Hand-over note, visit to a rental firm for underwater vehicle equipment

They need a subsea pan-and-tilt unit for lamps, cameras and sonars, with a separate small rotary actuator for turning tools. Sets go out to a new crew every few weeks. They get knocked on deck, put away wet and fitted by people who have not seen them before. The firm's technicians must be able to prove on deck that a unit is tight, and to open it with hand tools.

**Duty**
- 200 m of sea water, IP68, -10 to 50 °C.
- Pan and tilt: 16 N m continuous, 35 N m peak, top speed 180 degrees/s.
- Small actuator: 2.5 N m continuous, 4.5 N m peak, 180 degrees/s.
- At least 300 degrees of travel on every axis.
- Payload 5 kg, centred up to 150 mm from the tilt axis, also in air.

**Limits**
- Pan-and-tilt unit within 260 x 180 mm, connector included.
- Small actuator within 120 mm long and a 105 mm circle, cable apart.
- Whole set 7 kg.
- Supply 24 V, 175 W continuous for the set. Commands on two-wire RS485.

**Must fit**
- Vehicle clamp for the pan-and-tilt unit: 75 mm bore.
- Clamp for the small actuator: 76 mm bore, a quarter of the rim open, with a keying slot 15.2 mm wide and 7 mm deep.
- Payload brackets: six M4 on a 28 mm circle, 16 mm pilot, 4 mm dowel. Wide payloads hang in a yoke whose second arm has the same six holes and pilot.
- Vehicle harness: 8-pin wet-mate connector, 10 A a pin, bulkhead half on a 5/8-18 UNF stub.
- Small actuator: its own four-core 12 mm cable.
- Turning tools: 14 mm bore, two flats 12 mm apart, M5 screw.

Volume is 150 sets a year. The maker is a subsea equipment shop with welding, machining, sheet metal, electronics and a pressure tank, and with suppliers for mouldings, forgings, castings, extrusions, plating and circuit boards.

# The design

**1. What the sea and the payload ask**

At 200 m the water presses with 1,025 x 9.81 x 200 = 2.0 MPa. A unit closed after a vacuum leak test sees 2.1 MPa. On tilt the payload needs 5 x 9.81 x 0.15 = 7.4 N m to hold in air. The whole torque path must bear the peak of 35 N m, and a peak on tilt also tips the pan bearing.

**2. Air inside, 316 outside**

Oil filling with a compensator would take the pressure off the walls, but every opened unit would then need refilling and bleeding. The round walls don't need that help: the stem's 3.5 mm wall sees 2.1 x 37.5 / 3.5 = 22.5 MPa. The small drum's flat 5 mm floor sees at least 0.75 x 2.1 x (33 / 5)² = 69 MPa, and thins to 3 mm round the cable entry. I keep air inside. Anodised aluminium would be lighter, but deck knocks break its skin and salt water then pits it. Wet metal is 316, passivated.

**3. A hundred to one inside a 75 mm tube**

The clamp fixes the stem at 75 mm, and both axes use the same drive parts. The motor that fits gives 0.36 N m, so direct drive falls short 44 times.
- A worm could hold a load without power. A 100-tooth wheel of module 0.5 is 50 mm across, and a 12 mm worm beside it reaches 37 mm from the axis. The bore ends at 34.
- A two-stage planetary of 10:1 a stage, with a 54 mm ring, has a 6 mm sun, which leaves no way for wires.
- A size 17 strain wave set is 60 mm across, gives 100:1 in one stage and is open in the middle. It wins.

The gear's fixed ring and the motor screw to opposite sides of one 4.5 mm web. The registers that centre the gear are held to IT6.

**4. Motor against torque and supply**

I estimate 2 N m of seal drag at depth, and that cold grease lets half the torque through at rated load and three quarters at the peak.
- Rated: (16 + 2) / (100 x 0.5) = 0.36 N m, exactly the motor's continuous rating.
- Peak: (35 + 2) / (100 x 0.75) = 0.49 N m, for short bursts.
- Speed: 180 degrees/s is 3,000 rpm at the motor.

Each axis may draw 2.9 A, or 70 W. At 80 degrees/s, 18 N m is 25 W at the output and 50 W ahead of the gear; the rest goes in windings and driver. Full torque therefore ends near 80 degrees/s.

**5. Two kilonewtons on each output shaft**

The sea pushes each 35 mm shaft inwards with 962 mm² x 2.1 MPa = 2.0 kN. One crossed roller bearing, 30 x 55 x 10, takes thrust and tipping together. Two 6006 ball bearings would be 26 mm long and stretch the head to 177.5 of the permitted 180 mm.

Two PTFE glide rings, each inside its own O-ring, run on a ground, hard-chromed land. The yoke's second arm turns on an idler with a 20 mm land and a 6002 bearing, which takes 314 x 2.1 = 660 N.

Eight M4 of class 12.9 hold the gear cup by friction: 8 x 6,000 N x 0.14 x 9.75 mm = 66 N m, against 35.

**6. Wires through the pan axis**

Travel under one turn needs no slip ring. Four wires run through a tube fixed to the pan output and twist over about 90 mm. A wire 1 mm off the axis travels only 2.9 mm round it at 165 degrees. The tube also carries the ring magnet that the angle sensor reads.

A lug in an arc slot stops the pan at ±168 degrees, 3 past its range. At 35 N m it carries 1.36 kN, about 100 MPa on 3 mm of height if three quarters of its 6 mm width bears. No wires cross the tilt output, so tilt has software limits only.

**7. Joints for hire technicians**

Covers enter on spigots with O-rings, and the sea presses them onto their seats. Wet screws end in blind holes or outside the O-ring. Pins and odd holes let neck, cap, pan bearing housing, motor and power board fit one way only. A self-sealing M4 screw closes a vacuum test port on each unit.

**8. Power and boards**

Three connector pins carry supply, three return and two data. The power board sits in the cap, with a 10 A fuse for the 9 A peak and 5 A for each axis. Each driver board sits behind its motor, and a gap pad leads its heat to the metal. Its three plugs differ, so none fits another's socket. The board lifts off over the magnet.

**9. The small actuator**

At 4.5 N m the large drive would be far too strong, so I buy a servo gear motor with driver and encoder. A carbon-on-ceramic face seal brings its own running faces, so the shaft needs no chrome. A 6001 takes the sea's 154 x 2.0 = 310 N, or 320 after a vacuum test, and a sliding two-flat tail keeps thrust out of the servo. A vented can guards the seal. The test port's boss lies in the open quarter of the clamp, and a screwed-on tab keys the drum.

**Making, at 150 sets a year**
- Round 316 pieces: turned, then drilled and milled. Sealing bores get lead-ins that open wider than the O-ring.
- T body: investment cast in the cast grade of 316, with stock on three mouths, annealed, then bored.
- Shafts under PTFE seals: land ground, chromed and polished to Ra 0.2.
- Lock rings, lock nuts and rotor shafts: turned 303, since they stay dry.
- Motor housings and shields: turned 6061, for heat.
- Guides, bushes and liner: turned acetal. Tab: milled acetal. Gap pads: cut from silicone sheet.
- Boards: round FR4 with three screw holes each; the driver board has a notch for the motor's wires.
- Bought: gears, motors, bearings, seals, servo, connector, penetrator, plugs and fasteners.

**Assembly**
1. Build each motor, with the wave generator on its shaft.
2. Build each output: seals, bearing, lock ring, shaft, lock nut, gear cup, return tube.
3. Screw the gear's fixed ring to the web and enter the output from the front.
4. Enter the motor from behind while it turns, so that the wave generator goes in last.
5. Fit bush, gap pad, driver board, magnet and wire guide.
6. Screw the hub to the pan shaft, thread the tilt wires, then load and test their last plug.
7. Fit T body, tilt drive, idler cover and cap. The harness slack lets the cap lift 35 mm before its plugs are pulled.
8. Small unit: bearing, seal and shaft into the cup; then servo, liner and can; then the drum.
9. Draw a vacuum, close the port and run the unit in the pressure tank.

**Check against the brief**
- 200 m, IP68: stress in the round walls is low; to be tested. The path between drum and cable penetrator is the one I trust least: the floor's stress and bending there have to be worked out, and the floor thickened if need be.
- -10 to 50 °C: to be tested, above all the gear's cold loss.
- 16 and 35 N m: 16 is missed at depth, where seal drag puts 18 N m on a gear rated for 16, and the motor has no margin; 35 is to be tested. Both axes need a gear set rated for at least 20 N m and peaks of 39, in case the seals drag twice what I guess, and a motor of at least 20 / (100 x 0.5) = 0.4 N m, and 39 / (100 x 0.75) = 0.52 at the peak; whether their extra length and the brake's fit the 18.5 mm that the head can still grow has to be worked out.
- 180 degrees/s: at light load only, and barely: the motor then makes 0.088 x 314 x 0.816 = 22.6 of the 24 V, so its successor needs a faster winding; missed at 16 N m, where about 80 is the limit. Full torque at 180 would take 2 x 18 x 3.14 / 0.5 = 226 W ahead of the two gears, against 175, so I ask the buyer whether light load is enough.
- Small actuator, torque and speed: to be tested with seal drag, on top of which the servo must be rated for 2.5 and 4.5 N m.
- Travel: met on the bare axes, with 330 degrees of pan and 360 on the others. A payload in a yoke can strike the neck, so its tilt travel is shorter: the tilt driver stores limits for each yoke, which the firm's technicians set before a hire; whether 300 degrees are left has to be worked out from the buyer's yokes, and tested with each.
- Payload: holding torque met on tilt, 7.4 of 16 N m. With the pan axis level and the load in the plane of the output face, pan must hold 5 x 9.81 x 0.18 = 8.8 for the payload, and about 1 more for the head's own overhang. Speeding up is estimated at up to 12.8; to be tested.
- Size: met, 230 x 161.5 of 260 x 180 mm; the small unit is 103 of 120 mm long, in a 93 mm circle of 105.
- Mass: the pieces add up to an estimated 6.3 kg. That is inside 7, but the brakes, the stronger gears and motors and the 316 housings that lengthen with them must fit in the 0.7 left; to be weighed.
- Supply: 5.8 A + 1.5 A at 24 V = 175 W, with no margin; to be tested.
- Clamps, brackets and tools: the sizes match. Under general tolerances a shaft could measure 14.2 and its flats 12.2, so the 75 and 76 mm rims are held to h9, the 14 mm shaft to h8 and the 16 mm pilots to H8. Flats and tab keep the general tolerance of 0.2, so I draw them 11.8 and 14.8 wide, and they never pass 12 and 15. At the loosest, a tool has 3 degrees of play to either side. The fits are to be tested with the buyer's parts.
- Connector, cable and RS485: met, with 3 A at most on 10 A pins, a 5/8-18 UNF stub, four cores in 12 mm and two data wires.
- Hand tools: met by screwed joints. Leak test: both units have ports, but the vacuum that a tight unit loses past its seals has to be measured first.
- Deck knocks and wet storage: not shown. Release needs a drop test, and a salt soak for 316's crevices under O-rings and screw heads.

There is no brake. Without power an unbalanced load sinks, at an estimated 50 degrees/s at most, because the driver then shorts the windings. Leaving it out saves length, and crews would have to be told, but a sinking load can trap a hand. Each motor must get a power-off brake that holds more than (8.8 + 1) / 100 = 0.1 N m; its length and coil current have to be found within the brief's limits.

The model below has neither these brakes nor the stronger gears and motors. They, the drum's floor, the tests above and the buyer's answer on speed hold up its release.

design.py (build123d, millimetres) builds the pieces and their assembly, and ends with product, the parts list, where each made piece names the folder of its shop programs. Its other words: bodies: what moves as one, the first standing still; joins: how the copies of a body hold; joints: a tree, each at 0 in the pose drawn; stops: copies that meet at the end of a range; couples: gears, screws, belts and cables; cables: drawn only; order: each copy with the way it comes from, and how far; show: about six seconds of the product at work; stands: false if it is held, hung or bolted down; mounted: what a wall, door or bench holds; part_of: the larger machine; in_place: wound, tied or threaded where it sits; yearly: how many are made in a year; spec: the ratings, loads, sizes and flows of such a product; drives: what moves each axis; tools: tool points with their payload; unit: two parts of one bought reducer or screw; tolerances: datums, sizes and fits that matter, by piece. Part 1 of 3:

FILE: design.py
"""Subsea actuator set: a two-axis pan-and-tilt T and a small single-axis actuator, 24 V, 200 m."""
import functools
import math
from collections import namedtuple

from build123d import *


Pattern = namedtuple("Pattern", "count circle start odd", defaults=[0])  # the last hole stands odd degrees off its place, so that the piece fits one way only
Screw = namedtuple("Screw", "d length")
Plug = namedtuple("Plug", "pins pitch width depth height")

# ---------------------------------------------------------------- fits and standards
SLIP, REGISTER, LOOSE, BOND, BEARING_GRIP = 0.05, 0.02, 0.2, 0.03, 0.01  # on the diameter: a spigot, one that centres a gear, a trapped plastic piece, a bonded seat, k5
EDGE, SEAM, LEAD_IN = 0.3, 0.2, (0.6, 1.6)  # chamfers; the lead-in (across, along) opens wider than the seal that it takes
PITCH = {2: 0.4, 2.5: 0.45, 3: 0.5, 4: 0.7, 5: 0.8}  # ISO 261 coarse
CLEAR = {2: 2.4, 2.5: 2.9, 3: 3.4, 4: 4.5}  # ISO 273 medium
HEAD = {2: 3.8, 2.5: 4.5, 3: 5.5, 4: 7}  # ISO 4762
SUNK_HEAD = {2.5: 4.7, 3: 6.72}  # ISO 7046 M2.5, ISO 10642 M3
SINK = 0.1  # a countersunk head lies so far under its face
GROOVE = {1.5: (1.15, 2.0), 2: (1.55, 2.7)}  # cord: depth, width, ISO 3601-2
THIN_CORD, CORD = 1.5, 2
FINE, RELIEF = 1, 2  # pitch of the ring threads, width of their reliefs
PIN_GRIP, PIN_PLAY, REAM_STOCK, REAM_SPARE = 0.02, 0.2, 0.2, 0.7  # a dowel's press and its play in the other piece; the drill goes narrower and deeper than the reamer

# ---------------------------------------------------------------- outside of the T
TUBE_D = 75
NECK_D = 74.8  # a little under the cross tube, so that the blend closes over the crown
BLEND_R = 5
LEFT_FACE, LEFT_SEAM, FIRST_SEAM, SECOND_SEAM, RIGHT_FACE = -49, -41.5, 55, 79, 98  # x
NECK_SEAM, CAP_SEAM, CROWN = -72, -143.5, -158.5  # y
PAN_FACE = -56  # y of the pan bearing housing's face, inside the neck
RUN_GAP = 0.3
CROWN_R, KNUCKLE_R, PORT_SEAT = 75, 5, 1.5
CAP_SCREWS, CAP_SCREW, CAP_GRIP, CAP_COUNTERBORE = Pattern(6, 64, 0), Screw(3, 8), 3.5, 7
NECK_SCREWS, NECK_SCREW, NECK_SCREW_Y = Pattern(6, NECK_D, 0), Screw(3, 6), -66
CROSS_SCREWS, CROSS_SCREW, CROSS_SCREW_X = Pattern(6, TUBE_D, 30), Screw(2.5, 5), 51.7
RING_SCREWS, TILT_RING_SCREW, RING_COUNTERBORE, RING_SINK = Pattern(6, 67, 30), Screw(2.5, 20), 5, 3
OUTPUT_FLANGE_D, OUTPUT_FLANGE_TOP, OUTPUT_BOSS_D, OUTPUT_FACE = 50, 2.5, 35, 4
OUTPUT_HOLES, OUTPUT_THREAD, OUTPUT_GRIP, PILOT_D, PILOT_DEPTH = Pattern(6, 28, 30), 4, 6, 16, 6
OUTPUT_PIN, OUTPUT_PIN_AT, OUTPUT_PIN_IN = Screw(4, 10), Pattern(1, OUTPUT_HOLES.circle, 0), 6  # ISO 2338 dowel, which clocks the bracket and shares its torque

# ---------------------------------------------------------------- drive, the same on both axes: z = 0 is the bearing housing's face, +z the output
LAND_D, LIP_GAP = 35, 0.3  # the bearings keep the gap behind the seals open, and PTFE bridges it at 20 bar
SEAL_DEPTH, SEAL_GROOVE_W, SEAL_WALL = 2.45, 2.2, 1.2  # each seal has a closed groove of its own, ISO 7425-2
SEAL_T, SEAL_W, SEAL_CORD = 1, 2, 1.8  # a PTFE ring, and the O-ring that presses it on the land and keeps it from turning
SEAL_LEVELS = [-SEAL_WALL - SEAL_GROOVE_W / 2 - k * (SEAL_WALL + SEAL_GROOVE_W) for k in range(2)]
ROLLER_ID, ROLLER_PITCH_D, ROLLER_OD, ROLLER_FRONT, ROLLER_REAR = 30, 41.5, 55, -8.5, -18.5  # crossed roller bearing 30 x 55 x 10
STEP = 0.5  # a shoulder stands so far clear of the ring that it mustn't touch
LOCK_D, LOCK_ID, LOCK_W, LOCK_HOLES, SPANNER_D = 57, 47, 5, Pattern(4, 51.5, 0), 2.5  # M57 x 1
NUT_OD, NUT_W, NUT_PITCH, NUT_HOLES = 40, 3.2, 0.75, Pattern(4, 35.2, 0)  # M30 x 0.75
SPIGOT_D, SPIGOT_L, SPIGOT_GROOVE = 62, 6, 3.2
SHAFT_END, CUP_PILOT_D, CUP_PILOT_L = -22, 11, 2
CUP_SCREWS, CUP_SCREW, CUP_BOSS_D, CUP_BOSS_T = Pattern(8, 19.5, 0), Screw(4, 10), 27.2, 2.5
CUP_OD, CUP_WALL, CUP_END = 43.6, 0.5, -37.5  # strain wave gear, size 17
SPLINE_OD, SPLINE_T, SPLINE_SCREWS, SPLINE_SCREW = 60, 6, Pattern(8, 54, 22.5), Screw(3, 10)
WAVE_FRONT, WAVE_REAR, RATIO = -31.2, -37.2, 100
WEB_FRONT, WEB_REAR, SPLINE_SEAT_L, ROOM_D = -38.5, -43, 4.5, 58
MOTOR_D, MOTOR_PILOT_D, MOTOR_PILOT_LEAD, MOTOR_REAR = 57, 46, (1.5, 0.8), -67  # the wave generator passes the pilot's bore
MOTOR_SCREWS, MOTOR_SCREW = Pattern(4, 51.5, 45, odd=8), Screw(3, 30)
STATOR_OD, STATOR_ID, STACK_FRONT, STACK_REAR, WINDING_OD, WINDING_L = 45, 28, -48, -62, 42.5, 2.7
ROTOR_OD, ROTOR_ID, ROTOR_COLLAR_D, ROTOR_COLLAR_L = 27.2, 20, 23, 2.5
BALL_ID, BALL_OD, BALL_W, BALL_RACE = 15, 24, 5, 17.9  # 6802
BALL_SEAT = BALL_ID + BEARING_GRIP
FRONT_BALL, REAR_BALL, WASHER_GAP, WASHER_BITE = -39.5, -65.2, 1.6, 0.1  # the wave spring is 3 high when free, and gives 45 to 75 N over the gap's tolerance
WASHER_OD, WASHER_T, WAVES = 23.4, 0.4, 3
ROTOR_TIP, ROTOR_BORE, SHOULDER_D, BALL_LIP_D = -29.2, 10, 17.5, 20
CLIP_GROOVE_D, CLIP_GROOVE_W, CLIP_T, CLIP_OD, CLIP_ARC = 14.3, 1.1, 1, 17.1, 335  # spiral ring in the groove of DIN 471, 15
KEY_W, KEY_L, KEY_DEPTH, KEY_Z = 2, 6, 1.2, -35.3  # DIN 6885 A
SHIELD_REAR, SHIELD_LAND_D, SHIELD_LAND, NOTCH_X, NOTCH_W, NOTCH_R = -69, 42, -72.8, 13.5, 11, 3.5
POSTS, POST_STUD, POST_AF, POST_H, BOARD_SCREW = Pattern(3, 50, 60), Screw(2.5, 6), 4, 5, Screw(2.5, 5)
PAD_T, PAD_D, PAD_HOLE = 1.5, 41, 23
STEADY_D, STEADY_BORE, STEADY_T = 22, 9, 1  # the bush that steadies the return tube beside its magnet
BOARD_T, DRIVER_D, DRIVER_HOLE = 1.6, 57, 15  # the board lifts off over the magnet
RETURN_OD, RETURN_ID, RETURN_SEAT_D, RETURN_SEAT_L, RETURN_SPARE, RETURN_END = 9.5, 6, 8, 10, 2, -81.8
MAGNET_OD, MAGNET_T, MAGNET_FRONT, MAGNET_FLAT = 14, 5, -74.2, 3.6  # it gives the angle sensor 47 to 113 mT over a turn, and a flat clocks it
GUIDE_OD, GUIDE_AF, GUIDE_L, GUIDE_BORE, GUIDE_FLARE = 12, 11, 5.2, 5.6, 0.6
GUIDE_PITCH, GUIDE_THREAD_L, GUIDE_CORE_L, GUIDE_RELIEF = 0.5, 3.2, 4, 1  # M8 x 0.5
DRIVER_FRONT = SHIELD_REAR - POST_H
TILT_RING_REAR, GEAR_RING_REAR = SECOND_SEAM - RIGHT_FACE, FIRST_SEAM - RIGHT_FACE

# ---------------------------------------------------------------- pan joint and T body
NOSE_D, PAN_FLANGE_D, PAN_FLANGE_FRONT, PAN_FLANGE_REAR, PAN_RING_SCREW = 61, 71.8, -19, -22.5, Screw(2.5, 8)
PAN_RING_SCREWS = RING_SCREWS._replace(odd=6)
STEM_LIP_D, STEM_ROOM_D, STEM_END_L = 72.2, 68, 8.5
PAN_HEAD_D, PAN_HEAD_REAR, PAN_HEAD_GROOVE, PAN_HEAD_FRONT, PAN_HOLLOW = 40, 0.5, 4, 6, -9
HUB_ID, HUB_FLOOR, HUB_STOP, HUB_PLATE_D, HUB_PLATE, HUB_BOSS_D, HUB_FRONT, HUB_STEP, HUB_GROOVE = 62, 1, 6, 64, 8.5, 48, 10, -5.5, 1
NECK_PIN, NECK_PIN_AT, NECK_PIN_IN = Screw(2, 5), Pattern(1, HUB_ID, 90), 2  # spring pin, which clocks the T body on the hub
NECK_SLOT_FROM, NECK_SLOT_TO, NECK_SLOT_L = 33, 35.5, 3.5
BUSH_FLARE = 1.2
GROMMET_D, GROMMET_BORE, GROMMET_RIM_D, GROMMET_RIM_T = 11, 3.4, 14, 1.5
PAN_RANGE, TILT_RANGE, OVERRUN = 165, 180, 3  # pan travels 330; its drive stops from full speed in 2.5 degrees, before the lug meets
STOP_R, LUG_W, LUG_ARC, LUG_H, SLOT_W, SLOT_DEPTH = 25.75, 6, 3, 4, 6.6, 3.5  # the lug bears 100 MPa at the peak torque
SOCKET_D, SOCKET_SEAL_D, CORE_D, NECK_CORE_D, CORE_FILLET = 70, 69, 67, 66.6, 1
CROSS_PILOT_L, CROSS_SOCKET_L, NECK_PILOT_L, LEFT_RIM_L = 6.5, 14, 11, 10
GEAR_SPIGOT_L, GEAR_GROOVE = 13, 10.3
STEM_FRONT, STEM_REAR, HUB_RIM = NECK_SEAM - RUN_GAP - PAN_FACE, CAP_SEAM - PAN_FACE, NECK_SEAM - PAN_FACE

# ---------------------------------------------------------------- cap (z = 0 on its seam, +z outward) and connector
COVER_SPIGOT_L, COVER_SPIGOT_ID, COVER_GROOVE = 7, 52, 3.8
CAP_PIN, CAP_PIN_AT, CAP_PIN_IN, CAP_PIN_HOLE_L = Screw(2, 10), Pattern(1, CAP_SCREWS.circle, 30), 5, 5.5  # spring pin, which enters before the boards' parts pass each other
CAP_FLOOR, NUT_ROOM_D, NUT_FLOOR, PORT_D = 4.5, 29, 8.5, 16  # port for a 5/8-18 UNF bulkhead stub
POWER_D, POWER_HOLE, POWER_POSTS, SPACER_D, SPACER_H = 50, 14, Pattern(3, 43, 30, odd=-3), 5, 3
TIE_R, TIE_SPAN, TIE_HOLE, TIE_W, TIE_T = 12.4, 9.2, 2.2, 1.8, 0.8
STUB_D, STUB_PITCH, STUB_L, STUB_NUT_AF, STUB_NUT_T, STUB_WASHER_D, STUB_WASHER_T = 15.875, 25.4 / 18, 11, 19.05, 4.8, 22, 1
SHELL_D, SHELL_T, SHELL_RING_D, INSERT_D, INSERT_TOP = 26, 3, 18, 22.4, 22
SLEEVE_D, SLEEVE_GRIP, SLEEVE_THREAD_D, SLEEVE_TOP, SLEEVE_ID = 28, 19.5, 26, 28, 22.8
RIBS, RIB_W, RIB_H, RIDGES, RIDGE_PITCH, RIDGE_DEPTH = Pattern(8, SLEEVE_D, 20), 2.4, 0.9, 5, 1.5, 0.6
PIN_CIRCLE_R, PIN_STEP, PIN_AXIS, GUIDE_PIN_R = 6.6, 46.5, -54, 2.6
PIN_D, PIN_TIP, SHEATH_D, SHEATH_TOP = 2, 35.5, 3.2, 30
SHELL_NECK_L, SLEEVE_LIP_D, SLEEVE_LIP_T, PIN_ROOT, BARB = 8, 21, 2, 14, 1.2
PIN_PLACES = [*((PIN_CIRCLE_R, PIN_AXIS + k * PIN_STEP) for k in range(-3, 4)), (GUIDE_PIN_R, PIN_AXIS + 180)]
CAP_H = CAP_SEAM - CROWN
PORT_FACE = CAP_H - PORT_SEAT

# ---------------------------------------------------------------- idler: z = 0 is the left face, +z outward
IDLER_LAND_D, IDLER_BOSS_D, IDLER_BOSS_END, IDLER_LIP_D = 20, 39, -20.5, 28
IDLER_OD, IDLER_W, IDLER_RACE = 32, 9, 20.4  # 6002, which takes the sea's 660 N on the land
IDLER_HEAD_REAR, IDLER_FACE = 0.5, 10.5  # its holes are blind, and take the same screws as the tilt output
BORE_CLIP_D, BORE_CLIP_W, BORE_CLIP_T = 33.7, 1.3, 1.2  # spiral ring in the groove of DIN 472, 32
TEST_SCREW, TEST_HEAD_D, TEST_HEAD_T, TEST_SEAT_D, TEST_SINK, TEST_PORT = Screw(4, 5), 8, 3, 8.5, 3.2, Pattern(1, 45.5, 90)
COVER_T = LEFT_SEAM - LEFT_FACE

# ---------------------------------------------------------------- plugs: the middle of each mouth on its board, and the way that it faces
BUS_PLUG, PHASE_PLUG = Plug(4, 2, 12, 7.6, 2), Plug(3, 2, 10, 7.6, 2)  # Molex Pico-Lock; their pin counts differ, so that the leads can't be swapped
INLET_PLUG, SIGNAL_PLUG = Plug(6, 2, 16, 7.6, 2), Plug(4, 1.5, 9.8, 6.1, 2)  # Molex Pico-Lock; both pass the connector's nut and the board's hole, the wide one end first
HALL_PLUG = Plug(6, 1, 8, 4.3, 2.9)  # JST SH
MOUTH_R, BUS_ANGLE, INLET_ANGLE, SIGNAL_ANGLE, ONWARD_ANGLE, MOTOR_PLUG_X, MOUTH_SET_BACK = 14, 135, 90, 0, 305, 17.5, 0.8
INLET_ASIDE = 0.8  # the inlet plug stands off its radius, between fuse and capacitor
POWER_WIRE, INLET_WIRE, LIGHT_WIRE, DATA_WIRE, HALL_CABLE, WIRE_BEND, LOOP_R = 1.3, 1.1, 1, 0.9, 1.5, 4.6, 3.4  # AWG 20, 22, 24 and 26
POWER_CLOCK, TIGHT_BEND, SWEEP_R, SWEEP_LEAD, SLACK_R, SLACK_DROP, HAIRPIN_L = 100, 4, 21, 22, 12, 3.5, 18  # slack, so that a cover lifts off before its plugs are pulled
BIGHT_ANGLE, BIGHT_AT, BIGHT_H, BIGHT_DIVE = 262, 16.5, 7, 60  # the tilt harness's slack over the power board, and its way back to the return tube

# ---------------------------------------------------------------- small actuator: z = 0 is the flange's face, +z the shaft
SMALL_AT, SMALL_YAW, SMALL_ROLL = (-132.3, -94.5), 70, 5.5
DRUM_D, DRUM_REAR, FLANGE_T = 76, -25.5, 3
DRUM_ID, DRUM_FLOOR, ENTRY_D, ENTRY_END = 66, -20.5, 12, -19.2  # entry M12 x 1, through a plain hole
ENTRY_NUT_AF, ENTRY_NUT_T, ENTRY_SEAT_D, ENTRY_SEAT, ENTRY_PEG, ENTRY_PEG_R = 14, 3, 21, -22.5, Screw(3, 2), 14  # the peg keeps the elbow from turning
PRY_HOLE, PRY_AT = Screw(1.2, 1.5), Pattern(1, DRUM_D, 172)
BOSS_X, BOSS_Y, BOSS_REAR, BOSS_CHAMFER, BOSS_FILLET = 35.5, 30, -19, 2.2, 4.5
BOSS_PORT_Y, BOSS_PORT_Z = 23, -12
FLANGE_SCREWS, FLANGE_SCREW = Pattern(6, 71, 30), Screw(2, 6)
CAN_D, CAN_L, CAN_CHAMFER, CAN_SHAFT_HOLE, CAN_HOLES, CAN_HOLE_D = 63, 40, 2.3, 14.6, Pattern(4, 36, 30), 14
CAN_ID, CAN_WALL, CAN_THREAD_D, CAN_THREAD_L = 59, 1.5, 60, 8  # M60 x 1
STUB_SHAFT_D, STUB_TIP, FLATS_AF, FLATS_L, TIP_THREAD, TIP_GRIP = 14, 59, 11.8, 5.5, 5, 8  # at the general tolerance of 0.2 the flats never pass the tool's 12
TAB_ANGLE, TAB_W, TAB_T, TAB_R, TAB_CORNER = 102, 14.8, 4, 44, 2.5  # it never passes 15, for a slot of 15.2
TAB_ROOT, TAB_SCREW_Y, TAB_SINK = 30, 4, 1
SERVO_D, SERVO_REAR, SERVO_FRONT, SERVO_FLANGE_D, SERVO_FLANGE_T = 53, -15, 13, 64, 2.5
SERVO_SCREWS, SERVO_HUB_D, SERVO_HUB_REAR, TAIL_D, TAIL_AF, TAIL_END = Pattern(6, 59, 0), 20, 2, 10, 7, 4.5  # the shaft's tail slides in the hollow output, which so takes no thrust
SERVO_CUP_REAR, SERVO_CUP_GROOVE, SERVO_CUP_D, SERVO_CUP_ID, SERVO_CUP_FLOOR, SERVO_CUP_FRONT = -10, -6.5, 58, 54, 13.5, 20
STUB_BALL, STUB_ID, STUB_OD, STUB_W, STUB_RACE, STUB_LIP_D = 16, 12, 28, 8, 17.1, 24.5  # 6001, which takes the sea's 310 N on the shaft
STUB_GROOVE_D, STUB_CLIP_OD, CUP_GROOVE_D = 11.5, 14.3, 29.4  # spiral rings in the grooves of DIN 471, 12 and DIN 472, 28
SEAT_BOSS_D, SEAT_D, SEAT_FLOOR, SEAT_TOP = 36, 26, 26, 29
COLLAR_D, COLLAR_T, STUB_LEAD_IN = 22, 1, (0.3, 0.8)  # the collar backs the face seal, and sets its working length
COIL_D, COIL_WIRE, COIL_PITCH, SEAL_FACE_T, SEAL_SLEEVE_D, SEAL_END = 31, 1.4, 2.9, 1.2, 19, 37
CERAMIC_D, RUBBER_GRIP = 22.4, 0.6
LINER_D, LINER_T = 58.4, 1.5
ENTRY_FLANGE_D, ENTRY_FLANGE_T, ENTRY_RING_D, ELBOW_D, ELBOW_Z, ELBOW_REACH = 33, 3, 14, 16, -35, 27
CABLE_D, CABLE_ANGLE, CABLE_END = 12, 190, 88  # the cable runs on to the vehicle
SMALL_DIP = math.degrees(math.atan2((DRUM_D - CAN_D) / 2, CAN_L - CAN_CHAMFER))
TAB_SCREWS = [(math.sqrt((FLANGE_SCREWS.circle / 2) ** 2 - TAB_SCREW_Y**2), side * TAB_SCREW_Y) for side in (-1, 1)]

UP, DOWN = (Align.CENTER, Align.CENTER, Align.MIN), (Align.CENTER, Align.CENTER, Align.MAX)
FLIP = Rot(180, 0, 0)


# ================================================================ sketches and holes
def polar(radius, angle):
    return Vector(radius * math.cos(math.radians(angle)), radius * math.sin(math.radians(angle)))


def section(*corners):
    """Half section of a round piece. A corner is (diameter, z), or (diameter, z, chamfer)."""
    points = []
    for before, (d, z, *cut), after in zip(corners[-1:] + corners, corners, corners[1:] + corners[:1]):
        if not cut:
            points.append((d / 2, z))
            continue
        across, along = cut[0] if isinstance(cut[0], tuple) else (cut[0], cut[0])
        for other in (before, after):
            way = Vector((other[0] - d) / 2, other[1] - z).normalized()
            points.append((d / 2 + way.X * across, z + way.Y * along))
    with BuildSketch(Plane.XZ) as sketch:
        with BuildLine():
            Polyline(*points, close=True)
        make_face()
    return sketch.sketch


def band(inner, outer, z0, z1):
    """Half section of a plain ring."""
    return section((inner, z0), (outer, z0), (outer, z1), (inner, z1))


def ring_groove(bore, z, cord):
    """Groove for an O-ring about z, on a spigot that enters that bore."""
    depth, width = GROOVE[cord]
    return band(bore - 2 * depth, bore, z - width / 2, z + width / 2)


def notch():
    """The way of the motor's wires through shield, pad and driver board."""
    with BuildSketch() as sketch:
        with Locations((NOTCH_X, 0)):
            RectangleRounded(MOTOR_D, NOTCH_W, NOTCH_R, align=(Align.MIN, Align.CENTER))
    return sketch.sketch


def axial(pattern, z, rear=False):
    """Places on a bolt circle; their z points out of the face."""
    places = PolarLocations(pattern.circle / 2, pattern.count, pattern.start).local_locations
    return [Pos(0, 0, z) * at * (FLIP if rear else Location()) for at in [*places[:-1], Rot(0, 0, pattern.odd) * places[-1]]]


def radial(pattern, z, d):
    """Places round a tube of diameter d; their z points outward."""
    return [Pos(0, 0, z) * at * Rot(0, 90, 0) for at in PolarLocations(d / 2, pattern.count, pattern.start).local_locations]


def thread_depths(d, grip):
    """Depth of thread and of drill for a screw that goes in by grip."""
    return round(grip + 1.6 * PITCH[d], 1), round(grip + 3.3 * PITCH[d], 1)


def drilled(d, depth):
    Cylinder(d / 2, depth, align=DOWN, mode=Mode.SUBTRACT)


def edged(d, depth):
    """A hole or seat whose mouth a hand meets."""
    drilled(d, depth)
    Cone(d / 2, d / 2 + EDGE, EDGE, align=DOWN, mode=Mode.SUBTRACT)


def tapped(d, grip):
    thread, core = thread_depths(d, grip)
    drilled(d, thread)
    drilled(d - PITCH[d], core)


def reamed(d, depth):
    drilled(d, depth)
    drilled(round(d - REAM_STOCK, 1), depth + REAM_SPARE)


def seal_grooves(land):
    for z in SEAL_LEVELS:
        revolve(band(land, land + 2 * SEAL_DEPTH, z - SEAL_GROOVE_W / 2, z + SEAL_GROOVE_W / 2), Axis.Z, mode=Mode.SUBTRACT)


def two_flats(across, z0, z1):
    """Leaves a round end so thick between those z."""
    with Locations(*((0, side * across, z0) for side in (-1, 1))):
        Box(2 * across, across, z1 - z0, align=UP, mode=Mode.SUBTRACT)


def countersunk(d, depth):
    mouth = SUNK_HEAD[d] + 4 * SINK
    hole = revolve(section((0, SINK), (mouth, SINK), (CLEAR[d], SINK - (mouth - CLEAR[d]) / 2), (CLEAR[d], -depth), (0, -depth)), Axis.Z, mode=Mode.PRIVATE)
    add(hole, mode=Mode.SUBTRACT)


# How far each screw goes into its thread
CAP_BITE = CAP_SCREW.length - CAP_GRIP
PAN_RING_BITE = PAN_RING_SCREW.length - (PAN_FLANGE_FRONT - PAN_FLANGE_REAR)
TILT_RING_BITE = TILT_RING_SCREW.length + TILT_RING_REAR + RING_SINK
CROSS_BITE = CROSS_SCREW.length + SINK - (TUBE_D - SOCKET_D) / 2
CUP_BITE, POST_BITE = CUP_SCREW.length - CUP_BOSS_T, POST_STUD.length - (MOTOR_REAR - SHIELD_REAR)
POWER_BITE, SERVO_BITE = PAN_RING_SCREW.length - BOARD_T - SPACER_H, PAN_RING_SCREW.length - SERVO_FLANGE_T
FLANGE_BITE, TAB_BITE = FLANGE_SCREW.length - FLANGE_T, FLANGE_SCREW.length - TAB_T + TAB_SINK


# ================================================================ housings of the T
def gear_room(front):
    """Corners of the bore that takes a drive, from its mouth to the rear of the web."""
    seat = WEB_FRONT + SPLINE_SEAT_L
    return [(SPIGOT_D, front, LEAD_IN), (SPIGOT_D, seat), (SPLINE_OD, seat, EDGE), (SPLINE_OD, WEB_FRONT), (MOTOR_PILOT_D, WEB_FRONT), (MOTOR_PILOT_D, WEB_REAR, EDGE), (ROOM_D, WEB_REAR)]


def web_holes():
    with Locations(*axial(SPLINE_SCREWS, WEB_FRONT)):
        drilled(SPLINE_SCREW.d, WEB_FRONT - WEB_REAR)
    with Locations(*axial(MOTOR_SCREWS, WEB_FRONT)):
        drilled(MOTOR_SCREW.d, WEB_FRONT - WEB_REAR)


def make_stem():
    with BuildPart() as stem:
        revolve(section((TUBE_D, STEM_REAR), (TUBE_D, STEM_FRONT, SEAM), (STEM_LIP_D, STEM_FRONT, EDGE), (STEM_LIP_D, PAN_FLANGE_REAR),
                        *gear_room(PAN_FLANGE_REAR), (ROOM_D, STEM_REAR, LEAD_IN)), Axis.Z)
        revolve(band(ROOM_D, STEM_ROOM_D, STEM_REAR + STEM_END_L, WEB_REAR - STEP), Axis.Z, mode=Mode.SUBTRACT)
        web_holes()
        with Locations(*axial(PAN_RING_SCREWS, PAN_FLANGE_REAR)):
            tapped(PAN_RING_SCREW.d, PAN_RING_BITE)
        with Locations(*axial(CAP_SCREWS, STEM_REAR, rear=True)):
            tapped(CAP_SCREW.d, CAP_BITE)
        with Locations(*axial(CAP_PIN_AT, STEM_REAR, rear=True)):
            drilled(CAP_PIN.d, CAP_PIN_IN)
    return stem.part


def make_tilt_gear_housing():
    step, end = GEAR_RING_REAR - CROSS_PILOT_L + STEP, GEAR_RING_REAR - GEAR_SPIGOT_L
    with BuildPart() as housing:
        revolve(section((TUBE_D, GEAR_RING_REAR, SEAM), (TUBE_D, TILT_RING_REAR, SEAM), *gear_room(TILT_RING_REAR), (ROOM_D, end, EDGE),
                        (SOCKET_SEAL_D - SLIP, end, EDGE), (SOCKET_SEAL_D - SLIP, step), (SOCKET_D - SLIP, step + STEP), (SOCKET_D - SLIP, GEAR_RING_REAR)), Axis.Z)
        revolve(ring_groove(SOCKET_SEAL_D, GEAR_RING_REAR - GEAR_GROOVE, CORD), Axis.Z, mode=Mode.SUBTRACT)
        web_holes()
        with Locations(*axial(RING_SCREWS, TILT_RING_REAR)):
            tapped(TILT_RING_SCREW.d, TILT_RING_BITE)
        with Locations(*radial(CROSS_SCREWS, CROSS_SCREW_X - RIGHT_FACE, SOCKET_D)):
            tapped(CROSS_SCREW.d, CROSS_BITE)
    return housing.part


def bearing_room(face):
    """Corners of a bearing housing from the face that seats, over spigot, thread, bearing seat and gland, to its front."""
    end, seat_end, wall = face - SPIGOT_L, ROLLER_REAR + STEP, ROLLER_FRONT + STEP
    return [(SPIGOT_D - REGISTER, face), (SPIGOT_D - REGISTER, end, EDGE), (LOCK_D, end, SEAM), (LOCK_D, seat_end), (ROLLER_OD, seat_end, EDGE), (ROLLER_OD, ROLLER_FRONT),
            (LOCK_ID, ROLLER_FRONT), (LOCK_ID, wall), (LAND_D + LIP_GAP, wall), (LAND_D + LIP_GAP, 0, SEAM)]


def bearing_grooves(face):
    seal_grooves(LAND_D)
    revolve(ring_groove(SPIGOT_D, face - SPIGOT_GROOVE, THIN_CORD), Axis.Z, mode=Mode.SUBTRACT)
    revolve(band(LOCK_D, LOCK_D + SEAM, ROLLER_REAR + STEP - RELIEF, ROLLER_REAR + STEP), Axis.Z, mode=Mode.SUBTRACT)


def make_tilt_bearing_housing():
    with BuildPart() as housing:
        revolve(section((TUBE_D, 0, EDGE), (TUBE_D, TILT_RING_REAR, SEAM), *bearing_room(TILT_RING_REAR)), Axis.Z)
        bearing_grooves(TILT_RING_REAR)
        with Locations(*axial(RING_SCREWS, 0)):
            drilled(CLEAR[TILT_RING_SCREW.d], -TILT_RING_REAR)
            edged(RING_COUNTERBORE, RING_SINK)
    return housing.part


def stop_circle(half, z):
    """An arc of the stop's circle, so many degrees to each side."""
    return Edge.make_three_point_arc(*(polar(STOP_R, angle) + (0, 0, z) for angle in (-half, 0, half)))


def stop_lug():
    with BuildSketch() as sketch:
        SlotArc(stop_circle(LUG_ARC / 2, 0), LUG_W)
    return sketch.sketch


def make_pan_bearing_housing():
    with BuildPart() as housing:
        revolve(section((NOSE_D, 0, EDGE), (NOSE_D, PAN_FLANGE_FRONT), (PAN_FLANGE_D, PAN_FLANGE_FRONT, SEAM), (PAN_FLANGE_D, PAN_FLANGE_REAR, EDGE),
                        *bearing_room(PAN_FLANGE_REAR)), Axis.Z)
        bearing_grooves(PAN_FLANGE_REAR)
        with Locations(*axial(PAN_RING_SCREWS, PAN_FLANGE_FRONT)):
            drilled(CLEAR[PAN_RING_SCREW.d], PAN_FLANGE_FRONT - PAN_FLANGE_REAR)
        extrude(stop_lug(), LUG_H, dir=(0, 0, 1))
    return housing.part


def stop_arc(z=HUB_FLOOR):
    """The middle of the slot in which the lug runs; the slot's ends meet it past the pan range."""
    return stop_circle(PAN_RANGE + OVERRUN + LUG_ARC / 2 - math.degrees((SLOT_W - LUG_W) / 2 / STOP_R), z)


def stop_slot():
    with BuildSketch(Plane.XY.offset(HUB_FLOOR)) as sketch:
        SlotArc(stop_arc(0), SLOT_W)
    return sketch.sketch


def make_pan_hub():
    with BuildPart() as hub:
        revolve(section((SOCKET_D - SLIP, HUB_RIM, SEAM), (SOCKET_D - SLIP, HUB_STEP - STEP), (SOCKET_SEAL_D - SLIP, HUB_STEP), (SOCKET_SEAL_D - SLIP, HUB_STOP, EDGE),
                        (HUB_PLATE_D, HUB_STOP), (HUB_PLATE_D, HUB_PLATE, EDGE), (HUB_BOSS_D, HUB_PLATE), (HUB_BOSS_D, HUB_FRONT, EDGE), (GROMMET_D, HUB_FRONT, EDGE),
                        (GROMMET_D, PAN_HEAD_FRONT), (PAN_HEAD_D, PAN_HEAD_FRONT), (PAN_HEAD_D, HUB_FLOOR, LEAD_IN), (HUB_ID, HUB_FLOOR), (HUB_ID, HUB_RIM, EDGE)), Axis.Z)
        revolve(ring_groove(SOCKET_SEAL_D, HUB_GROOVE, CORD), Axis.Z, mode=Mode.SUBTRACT)
        extrude(stop_slot(), SLOT_DEPTH, dir=(0, 0, 1), mode=Mode.SUBTRACT)
        with Locations(*axial(OUTPUT_HOLES, HUB_FRONT)):
            drilled(CLEAR[OUTPUT_THREAD], HUB_FRONT - PAN_HEAD_FRONT)
        with Locations(*radial(NECK_SCREWS, NECK_SCREW_Y - PAN_FACE, SOCKET_D)):
            drilled(NECK_SCREW.d, (SOCKET_D - HUB_ID) / 2 + STEP)
        with Locations(*axial(OUTPUT_PIN_AT, HUB_FRONT)):
            drilled(OUTPUT_PIN.d + PIN_PLAY, HUB_FRONT - PAN_HEAD_FRONT)
        with Locations(*radial(NECK_PIN_AT, HUB_RIM + NECK_PIN_IN, SOCKET_D)):
            drilled(NECK_PIN.d, (SOCKET_D - HUB_ID) / 2 + STEP)
    return hub.part


# The axes of the T body's three mouths, +z outward, z = 0 where the axes cross
RIGHT_MOUTH, LEFT_MOUTH = Plane((0, 0, 0), (0, 1, 0), (1, 0, 0)), Plane((0, 0, 0), (0, 1, 0), (-1, 0, 0))
NECK_MOUTH = Plane((0, 0, 0), (1, 0, 0), (0, -1, 0))


@functools.cache
def t_skin(stock=0):
    """The T body's outside, with that much stock on its three end faces."""
    with BuildPart() as skin:
        with BuildSketch(RIGHT_MOUTH):
            Circle(TUBE_D / 2)
        extrude(amount=FIRST_SEAM + stock, both=True)
        with BuildSketch(NECK_MOUTH):
            Circle(NECK_D / 2)
        extrude(amount=stock - NECK_SEAM)
        fillet(skin.edges().filter_by(GeomType.BSPLINE), BLEND_R)
        split(bisect_by=RIGHT_MOUTH.offset(LEFT_SEAM - stock))
    return skin.part


def cross_core(end):
    """The hollow of the cross tube, from the left rim to that x."""
    with BuildPart() as core:
        with BuildSketch(RIGHT_MOUTH.offset(LEFT_SEAM + LEFT_RIM_L)):
            Circle(CORE_D / 2)
        extrude(amount=end - LEFT_SEAM - LEFT_RIM_L)
        fillet(core.faces().sort_by(Axis.X)[0].edges(), CORE_FILLET)
    return core.part


def ramp(length):
    """How far a lead-in of 30 degrees opens a bore, on the diameter."""
    return 2 * length * math.tan(math.radians(30))


def socket(mouth, pilot, depth):
    """Half section of a mouth of the T body: chamfer, pilot, lead-in and seal bore."""
    cone = (SOCKET_D - SOCKET_SEAL_D) / ramp(1)
    return section((0, mouth), (SOCKET_D + ramp(MOUTH_LEAD_IN), mouth), (SOCKET_D, mouth - MOUTH_LEAD_IN), (SOCKET_D, mouth - pilot), (SOCKET_SEAL_D, mouth - pilot - cone),
                   (SOCKET_SEAL_D, mouth - depth), (0, mouth - depth))


def neck_slot():
    """The way of the hub's pin into the neck's mouth."""
    with BuildSketch(NECK_MOUTH.offset(-NECK_SEAM)) as sketch:
        with PolarLocations((NECK_SLOT_FROM + NECK_SLOT_TO) / 2, 1, -NECK_PIN_AT.start):
            SlotCenterToCenter(NECK_SLOT_TO - NECK_SLOT_FROM, NECK_PIN.d + PIN_PLAY)
    return sketch.sketch


NECK_SOCKET_L, LEFT_LEAD_IN, MOUTH_LEAD_IN = HUB_STOP - HUB_RIM, 1.1, 0.5


def make_t_body():
    # The foundry anneals the casting (CF8M) before it is bored
    left = -LEFT_SEAM
    with BuildPart() as body:
        add(t_skin())
        add(cross_core(FIRST_SEAM), mode=Mode.SUBTRACT)
        with BuildSketch(NECK_MOUTH):
            Circle(NECK_CORE_D / 2)
        extrude(amount=-NECK_SEAM, mode=Mode.SUBTRACT)
        revolve(RIGHT_MOUTH * socket(FIRST_SEAM, CROSS_PILOT_L, CROSS_SOCKET_L), Axis.X, mode=Mode.SUBTRACT)
        revolve(NECK_MOUTH * socket(-NECK_SEAM, NECK_PILOT_L, NECK_SOCKET_L), Axis.Y, mode=Mode.SUBTRACT)
        revolve(LEFT_MOUTH * section((0, left), (ROOM_D + ramp(LEFT_LEAD_IN), left), (ROOM_D, left - LEFT_LEAD_IN), (ROOM_D, 0), (0, 0)), Axis.X, mode=Mode.SUBTRACT)
        extrude(neck_slot(), NECK_SLOT_L, dir=(0, 1, 0), mode=Mode.SUBTRACT)
        with Locations(*(RIGHT_MOUTH.location * at for at in radial(CROSS_SCREWS, CROSS_SCREW_X, TUBE_D))):
            countersunk(CROSS_SCREW.d, (TUBE_D - CORE_D) / 2)
        with Locations(*(NECK_MOUTH.location * at for at in radial(NECK_SCREWS, -NECK_SCREW_Y, NECK_D))):
            countersunk(NECK_SCREW.d, (TUBE_D - CORE_D) / 2)
        with Locations(*(LEFT_MOUTH.location * at for at in axial(CAP_SCREWS, left))):
            tapped(CAP_SCREW.d, CAP_BITE)
    return body.part


CAP_POSTS = [FLIP * Rot(0, 0, POWER_CLOCK) * place for place in axial(POWER_POSTS, -CAP_FLOOR)]
CAP_PIN_PLACE = FLIP * axial(CAP_PIN_AT, 0)[0]


def make_connector_cap():
    centre = Vector(0, CAP_H - CROWN_R)
    lean = math.degrees(math.acos((TUBE_D / 2 - KNUCKLE_R) / (CROWN_R - KNUCKLE_R)))
    knuckle, shoulder = centre + polar(CROWN_R - KNUCKLE_R, lean), centre + polar(CROWN_R, lean)
    seat = Vector(math.sqrt(CROWN_R**2 - (CROWN_R - PORT_SEAT) ** 2), PORT_FACE)
    with BuildPart() as cap:
        with BuildSketch(Plane.XZ):
            with BuildLine():
                Polyline(seat, (0, PORT_FACE), (0, 0), (TUBE_D / 2, 0), (TUBE_D / 2, knuckle.Y))
                RadiusArc((TUBE_D / 2, knuckle.Y), shoulder, -KNUCKLE_R)
                RadiusArc(shoulder, seat, -CROWN_R)
            make_face()
        revolve(axis=Axis.Z)
        revolve(section((COVER_SPIGOT_ID, 0), (COVER_SPIGOT_ID, -COVER_SPIGOT_L, EDGE), (ROOM_D - SLIP, -COVER_SPIGOT_L, EDGE), (ROOM_D - SLIP, 0)), Axis.Z)
        revolve(ring_groove(ROOM_D, -COVER_GROOVE, CORD), Axis.Z, mode=Mode.SUBTRACT)
        revolve(section((0, 0), (COVER_SPIGOT_ID, 0), (COVER_SPIGOT_ID, CAP_FLOOR), (NUT_ROOM_D, CAP_FLOOR), (NUT_ROOM_D, NUT_FLOOR), (PORT_D, NUT_FLOOR),
                        (PORT_D, PORT_FACE), (0, PORT_FACE)), Axis.Z, mode=Mode.SUBTRACT)
        with Locations(*axial(CAP_SCREWS, CAP_H)):
            drilled(CLEAR[CAP_SCREW.d], CAP_H)
            drilled(CAP_COUNTERBORE, CAP_H - CAP_GRIP)
        with Locations(*CAP_POSTS):
            tapped(PAN_RING_SCREW.d, POWER_BITE)
        with Locations(CAP_PIN_PLACE):
            drilled(CAP_PIN.d + PIN_PLAY, CAP_PIN_HOLE_L)
    return cap.part


IDLER_BALL = ROLLER_FRONT - IDLER_W


def make_idler_cover():
    end, wall = -COVER_T - COVER_SPIGOT_L, ROLLER_FRONT + STEP
    with BuildPart() as cover:
        revolve(section((TUBE_D, 0, EDGE), (TUBE_D, -COVER_T, SEAM), (ROOM_D - SLIP, -COVER_T), (ROOM_D - SLIP, end, EDGE), (IDLER_BOSS_D, end), (IDLER_BOSS_D, IDLER_BOSS_END, EDGE),
                        (IDLER_OD, IDLER_BOSS_END, EDGE), (IDLER_OD, ROLLER_FRONT), (IDLER_LIP_D, ROLLER_FRONT), (IDLER_LIP_D, wall), (IDLER_LAND_D + LIP_GAP, wall),
                        (IDLER_LAND_D + LIP_GAP, 0, SEAM)), Axis.Z)
        seal_grooves(IDLER_LAND_D)
        revolve(ring_groove(ROOM_D, -COVER_T - COVER_GROOVE, CORD), Axis.Z, mode=Mode.SUBTRACT)
        revolve(band(IDLER_OD, BORE_CLIP_D, IDLER_BALL - BORE_CLIP_W, IDLER_BALL), Axis.Z, mode=Mode.SUBTRACT)
        revolve(band(IDLER_BOSS_D, COVER_SPIGOT_ID, end, -COVER_T), Axis.Z, mode=Mode.SUBTRACT)
        with Locations(*axial(CAP_SCREWS, 0)):
            drilled(CLEAR[CAP_SCREW.d], COVER_T)
            edged(CAP_COUNTERBORE, COVER_T - CAP_GRIP)
        with Locations(*axial(TEST_PORT, 0)):
            drilled(TEST_SCREW.d, COVER_T)
            edged(TEST_SEAT_D, TEST_SINK)
    return cover.part


# ================================================================ shafts and rings
# The seal lands are ground, hard chromed and polished to Ra 0.2.
def shaft_tail(shoulder):
    """Corners of an output shaft from under its flange, over seal land, bearing seat and thread, to the flexspline's pilot."""
    end = SHAFT_END - CUP_PILOT_L
    return [(LAND_D, shoulder), (LAND_D, ROLLER_FRONT, LEAD_IN), (ROLLER_ID, ROLLER_FRONT), (ROLLER_ID, SHAFT_END, STEP), (CUP_PILOT_D - REGISTER, SHAFT_END),
            (CUP_PILOT_D - REGISTER, end, EDGE), (RETURN_SEAT_D, end, EDGE)]


RETURN_FRONT = SHAFT_END - CUP_PILOT_L + RETURN_SEAT_L


def shaft_features(face):
    revolve(band(ROLLER_ID - 1.6 * NUT_PITCH, ROLLER_ID, ROLLER_REAR, ROLLER_REAR + RELIEF), Axis.Z, mode=Mode.SUBTRACT)
    with Locations(*axial(CUP_SCREWS, SHAFT_END, rear=True)):
        tapped(CUP_SCREW.d, CUP_BITE)
    with Locations(*axial(OUTPUT_HOLES, face)):
        tapped(OUTPUT_THREAD, OUTPUT_GRIP)


def make_tilt_shaft():
    floor, blind = OUTPUT_FACE - PILOT_DEPTH, RETURN_FRONT + RETURN_SPARE
    with BuildPart() as shaft:
        revolve(section((0, floor), (PILOT_D, floor), (PILOT_D, OUTPUT_FACE, EDGE), (OUTPUT_BOSS_D, OUTPUT_FACE, EDGE), (OUTPUT_BOSS_D, OUTPUT_FLANGE_TOP),
                        (OUTPUT_FLANGE_D, OUTPUT_FLANGE_TOP, EDGE), (OUTPUT_FLANGE_D, RUN_GAP, SEAM), *shaft_tail(RUN_GAP), (RETURN_SEAT_D, blind), (0, blind)), Axis.Z)
        shaft_features(OUTPUT_FACE)
        with Locations(*axial(OUTPUT_PIN_AT, OUTPUT_FACE)):
            reamed(OUTPUT_PIN.d, OUTPUT_PIN_IN)
    return shaft.part


def make_pan_shaft():
    with BuildPart() as shaft:
        revolve(section((RETURN_SEAT_D, PAN_HOLLOW, EDGE), (PILOT_D, PAN_HOLLOW), (PILOT_D, PAN_HEAD_FRONT, EDGE), (PAN_HEAD_D - SLIP, PAN_HEAD_FRONT, EDGE), (PAN_HEAD_D - SLIP, PAN_HEAD_REAR), *shaft_tail(PAN_HEAD_REAR)), Axis.Z)
        revolve(ring_groove(PAN_HEAD_D, PAN_HEAD_GROOVE, THIN_CORD), Axis.Z, mode=Mode.SUBTRACT)
        shaft_features(PAN_HEAD_FRONT)
        with Locations(*axial(OUTPUT_PIN_AT, PAN_HEAD_FRONT)):
            reamed(OUTPUT_PIN.d - PIN_GRIP, OUTPUT_PIN_IN)
    return shaft.part


def make_idler_hub():
    floor, end = IDLER_FACE - PILOT_DEPTH, IDLER_BALL - CLIP_GROOVE_W - 1.5
    with BuildPart() as hub:
        revolve(section((0, floor), (PILOT_D, floor), (PILOT_D, IDLER_FACE, EDGE), (OUTPUT_BOSS_D, IDLER_FACE, EDGE), (OUTPUT_BOSS_D, IDLER_HEAD_REAR, SEAM),
                        (IDLER_LAND_D, IDLER_HEAD_REAR), (IDLER_LAND_D, ROLLER_FRONT, LEAD_IN), (BALL_SEAT, ROLLER_FRONT), (BALL_SEAT, IDLER_BALL), (BALL_ID - SLIP, IDLER_BALL),
                        (BALL_ID - SLIP, end, EDGE), (0, end)), Axis.Z)
        revolve(band(CLIP_GROOVE_D, BALL_ID, IDLER_BALL - CLIP_GROOVE_W, IDLER_BALL), Axis.Z, mode=Mode.SUBTRACT)
        with Locations(*axial(OUTPUT_HOLES, IDLER_FACE)):
            tapped(OUTPUT_THREAD, OUTPUT_GRIP)
    return hub.part


def make_lock_ring():
    with BuildPart() as ring:
        revolve(section((LOCK_ID, 0, SEAM), (LOCK_D, 0, 0.6), (LOCK_D, -LOCK_W, 0.6), (LOCK_ID, -LOCK_W, SEAM)), Axis.Z)
        with Locations(*axial(LOCK_HOLES, 0)):
            drilled(SPANNER_D, LOCK_W)
    return ring.part


def make_lock_nut():
    with BuildPart() as nut:
        revolve(section((ROLLER_ID, 0), (NUT_OD, 0, SEAM), (NUT_OD, -NUT_W, SEAM), (ROLLER_ID, -NUT_W)), Axis.Z)
        with Locations(*axial(NUT_HOLES, 0)):
            drilled(SPANNER_D, NUT_W)
    return nut.part


MAGNET_REAR, JOURNAL_FRONT = MAGNET_FRONT - MAGNET_T, REAR_BALL - BALL_W
GUIDE_RELIEF_AT = MAGNET_REAR - GUIDE_RELIEF / 2


def make_return_tube():
    front, journal, collar = RETURN_SEAT_D - BOND, STEADY_BORE - SLIP, SHAFT_END - CUP_PILOT_L
    with BuildPart() as tube:
        revolve(section((RETURN_ID, RETURN_FRONT, SEAM), (front, RETURN_FRONT, (EDGE, 2 * EDGE)), (front, collar), (RETURN_OD, collar), (RETURN_OD, JOURNAL_FRONT + STEP),
                        (journal, JOURNAL_FRONT), (journal, MAGNET_FRONT), (RETURN_SEAT_D, MAGNET_FRONT), (RETURN_SEAT_D, RETURN_END, EDGE), (RETURN_ID, RETURN_END, SEAM)), Axis.Z)
        revolve(band(RETURN_SEAT_D - 1.4 * GUIDE_PITCH, RETURN_SEAT_D, GUIDE_RELIEF_AT, GUIDE_RELIEF_AT + GUIDE_RELIEF), Axis.Z, mode=Mode.SUBTRACT)
        with Locations((MAGNET_FLAT, 0, MAGNET_FRONT)):
            Box(RETURN_OD, RETURN_OD, MAGNET_FRONT - RETURN_END, align=(Align.MIN, Align.CENTER, Align.MAX), mode=Mode.SUBTRACT)
    return tube.part


def make_wire_guide():
    """A cap nut that clamps the magnet, and covers the edge of the return tube."""
    core = RETURN_SEAT_D - GUIDE_PITCH
    with BuildPart() as guide:
        revolve(section((RETURN_SEAT_D, 0), (GUIDE_OD, 0), (GUIDE_OD, -GUIDE_L, EDGE), (GUIDE_BORE, -GUIDE_L, GUIDE_FLARE), (GUIDE_BORE, -GUIDE_CORE_L),
                        (core, -GUIDE_CORE_L), (core, -GUIDE_THREAD_L), (RETURN_SEAT_D, -GUIDE_THREAD_L)), Axis.Z)
        two_flats(GUIDE_AF, -GUIDE_L, -GUIDE_L / 2)
    return guide.part


def make_tube_bush():
    """Sits in the motor shield, and is shut in by the driver board."""
    front, rear = JOURNAL_FRONT - WASHER_GAP, SHIELD_LAND - STEADY_T
    with BuildPart() as bush:
        revolve(section((STEADY_BORE, front, SEAM), (BALL_LIP_D - SLIP, front, SEAM), (BALL_LIP_D - SLIP, SHIELD_LAND), (STEADY_D, SHIELD_LAND), (STEADY_D, rear), (STEADY_BORE, rear)), Axis.Z)
    return bush.part


BUSH_SHOULDER = PAN_HEAD_FRONT - LOOSE


def make_wire_bush():
    """Lines the pan shaft, and is shut in by the hub."""
    with BuildPart() as bush:
        revolve(section((RETURN_ID, PAN_HOLLOW, BUSH_FLARE), (PILOT_D - LOOSE, PAN_HOLLOW, STEP), (PILOT_D - LOOSE, BUSH_SHOULDER, EDGE), (RETURN_ID, BUSH_SHOULDER, BUSH_FLARE)), Axis.Z)
    return bush.part

# ================================================================ motor
def make_motor_housing():
    wall, pilot = FRONT_BALL - BALL_W, MOTOR_PILOT_D - REGISTER
    with BuildPart() as housing:
        revolve(section((BALL_LIP_D, WEB_FRONT), (pilot, WEB_FRONT, MOTOR_PILOT_LEAD), (pilot, WEB_REAR), (MOTOR_D, WEB_REAR, EDGE), (MOTOR_D, MOTOR_REAR, EDGE),
                        (STATOR_OD, MOTOR_REAR, EDGE), (STATOR_OD, STACK_FRONT), (WINDING_OD + 1, STACK_FRONT), (WINDING_OD + 1, wall), (BALL_OD, wall, EDGE),
                        (BALL_OD, FRONT_BALL), (BALL_LIP_D, FRONT_BALL)), Axis.Z)
        with Locations(*axial(MOTOR_SCREWS, WEB_REAR)):
            drilled(CLEAR[MOTOR_SCREW.d], WEB_REAR - MOTOR_REAR)
        with Locations(*axial(POSTS, MOTOR_REAR, rear=True)):
            tapped(POST_STUD.d, POST_BITE)
    return housing.part


def make_motor_shield():
    floor, seat = REAR_BALL - BALL_W - WASHER_GAP, BALL_OD + REGISTER  # the bearing slides under the wave spring's preload
    with BuildPart() as shield:
        revolve(section((seat, REAR_BALL, EDGE), (STATOR_OD - SLIP, REAR_BALL, EDGE), (STATOR_OD - SLIP, MOTOR_REAR), (MOTOR_D, MOTOR_REAR, SEAM), (MOTOR_D, SHIELD_REAR, SEAM),
                        (SHIELD_LAND_D, SHIELD_REAR), (SHIELD_LAND_D, SHIELD_LAND, SEAM), (BALL_LIP_D, SHIELD_LAND), (BALL_LIP_D, floor), (seat, floor)), Axis.Z)
        extrude(notch(), SHIELD_LAND, mode=Mode.SUBTRACT)
        with Locations(*axial(POSTS, MOTOR_REAR)):
            drilled(CLEAR[POST_STUD.d], MOTOR_REAR - SHIELD_REAR)
        with Locations(*axial(MOTOR_SCREWS, MOTOR_REAR)):
            drilled(CLEAR[MOTOR_SCREW.d], MOTOR_REAR - SHIELD_REAR)
    return shield.part


def keyway():
    with BuildSketch(Plane.YZ.offset(BALL_SEAT / 2)) as sketch:
        with Locations((0, KEY_Z)):
            SlotOverall(KEY_L, KEY_W, rotation=90)
    return sketch.sketch


def make_rotor_shaft():
    front, collar, end = FRONT_BALL - BALL_W, STACK_FRONT + ROTOR_COLLAR_L, REAR_BALL - BALL_W
    with BuildPart() as shaft:
        revolve(section((ROTOR_BORE, ROTOR_TIP, SEAM), (BALL_ID - SLIP, ROTOR_TIP, EDGE), (BALL_ID - SLIP, WAVE_FRONT), (BALL_SEAT, WAVE_FRONT), (BALL_SEAT, front),
                        (SHOULDER_D, front), (SHOULDER_D, collar), (ROTOR_COLLAR_D, collar, SEAM), (ROTOR_COLLAR_D, STACK_FRONT), (ROTOR_ID - SLIP, STACK_FRONT),
                        (ROTOR_ID - SLIP, STACK_REAR, EDGE), (SHOULDER_D, STACK_REAR), (SHOULDER_D, REAR_BALL), (BALL_SEAT, REAR_BALL), (BALL_SEAT, end, EDGE),
                        (ROTOR_BORE, end, SEAM)), Axis.Z)
        revolve(band(CLIP_GROOVE_D, BALL_ID, WAVE_FRONT, WAVE_FRONT + CLIP_GROOVE_W), Axis.Z, mode=Mode.SUBTRACT)
        extrude(keyway(), KEY_DEPTH, dir=(-1, 0, 0), mode=Mode.SUBTRACT)
    return shaft.part


def make_gap_pad():
    with BuildPart() as pad:
        with BuildSketch():
            Circle(PAD_D / 2)
            Circle(PAD_HOLE / 2, mode=Mode.SUBTRACT)
            add(notch(), mode=Mode.SUBTRACT)
        extrude(amount=PAD_T)
    return pad.part


BOARD_HOLE, TIE_AT = 2.7, Rot(0, 0, ONWARD_ANGLE) * Pos(TIE_R, 0)


def make_driver_board():
    with BuildPart() as board:
        with BuildSketch():
            Circle(DRIVER_D / 2)
            Circle(DRIVER_HOLE / 2, mode=Mode.SUBTRACT)
            add(notch(), mode=Mode.SUBTRACT)
            with PolarLocations(POSTS.circle / 2, POSTS.count, POSTS.start):
                Circle(BOARD_HOLE / 2, mode=Mode.SUBTRACT)
        extrude(amount=BOARD_T)
    return board.part


def make_power_board():
    with BuildPart() as board:
        with BuildSketch():
            Circle(POWER_D / 2)
            Circle(POWER_HOLE / 2, mode=Mode.SUBTRACT)
            with Locations(*axial(POWER_POSTS, 0)):
                Circle(BOARD_HOLE / 2, mode=Mode.SUBTRACT)
            with Locations(*(TIE_AT * Pos(0, side * TIE_SPAN / 2) for side in (-1, 1))):
                Circle(TIE_HOLE / 2, mode=Mode.SUBTRACT)
        extrude(amount=BOARD_T)
    return board.part


# ================================================================ small actuator
def drum_outline():
    """The drum with its port boss."""
    with BuildSketch() as sketch:
        Circle(DRUM_D / 2)
        Rectangle(BOSS_X, BOSS_Y, align=(Align.MIN, Align.MIN))
        roots = [v for v in sketch.vertices() if v.X > 0 and v.Y > 1 and abs(math.hypot(v.X, v.Y) - DRUM_D / 2) < 0.01]
        fillet(roots, BOSS_FILLET)
    return sketch.sketch


BOSS_PORT = Pos(BOSS_X, BOSS_PORT_Y, BOSS_PORT_Z) * Rot(0, 90, 0)
BOSS_PORT_L = BOSS_X - math.sqrt((DRUM_ID / 2) ** 2 - (BOSS_PORT_Y + TEST_SCREW.d / 2) ** 2)
BOSS_CHAMFER_END = math.sqrt((DRUM_D / 2 + BOSS_CHAMFER) ** 2 - BOSS_Y**2)


ENTRY_PEG_AT = Pattern(1, 2 * ENTRY_PEG_R, CABLE_ANGLE)


def make_drum():
    with BuildPart() as drum:
        revolve(section((0, DRUM_REAR), (DRUM_D, DRUM_REAR, EDGE), (DRUM_D, -FLANGE_T), (0, -FLANGE_T)), Axis.Z)
        extrude(Pos(0, 0, BOSS_REAR) * drum_outline(), -BOSS_REAR - FLANGE_T)
        chamfer(drum.edges().filter_by(Axis.Z).sort_by_distance((BOSS_X, BOSS_Y, BOSS_PORT_Z))[0], EDGE)
        with BuildSketch(Plane.YZ.offset(BOSS_CHAMFER_END)):
            with Locations((BOSS_Y, -FLANGE_T)):
                RegularPolygon(BOSS_CHAMFER, 4)
        extrude(amount=BOSS_X, mode=Mode.SUBTRACT)
        with Locations((BOSS_CHAMFER_END, BOSS_Y, -FLANGE_T)):  # the chamfer runs out before the drum
            Cone(0, BOSS_CHAMFER, BOSS_CHAMFER, align=DOWN, mode=Mode.SUBTRACT)
        revolve(section((0, -FLANGE_T), (DRUM_ID + ramp(LEFT_LEAD_IN), -FLANGE_T), (DRUM_ID, -FLANGE_T - LEFT_LEAD_IN), (DRUM_ID, DRUM_FLOOR), (ENTRY_SEAT_D, DRUM_FLOOR),
                        (ENTRY_SEAT_D, ENTRY_SEAT), (ENTRY_D + PIN_PLAY, ENTRY_SEAT), (ENTRY_D + PIN_PLAY, DRUM_REAR), (0, DRUM_REAR)), Axis.Z, mode=Mode.SUBTRACT)
        with Locations(*axial(ENTRY_PEG_AT, DRUM_REAR, rear=True)):
            drilled(ENTRY_PEG.d + PIN_PLAY, ENTRY_PEG.length + EDGE)
        with Locations(*axial(FLANGE_SCREWS, -FLANGE_T)):
            tapped(FLANGE_SCREW.d, FLANGE_BITE)
        with Locations(*(Rot(0, 0, TAB_ANGLE) * Pos(x, y, DRUM_REAR) * FLIP for x, y in TAB_SCREWS)):
            tapped(FLANGE_SCREW.d, TAB_BITE)
        with Locations(BOSS_PORT):
            edged(TEST_SEAT_D, TEST_SINK)
            drilled(TEST_SCREW.d, thread_depths(TEST_SCREW.d, TEST_SINK + TEST_SCREW.length)[0])
            drilled(TEST_SCREW.d - PITCH[TEST_SCREW.d], BOSS_PORT_L)
    return drum.part


STUB_SHOULDER = STUB_BALL + STUB_W
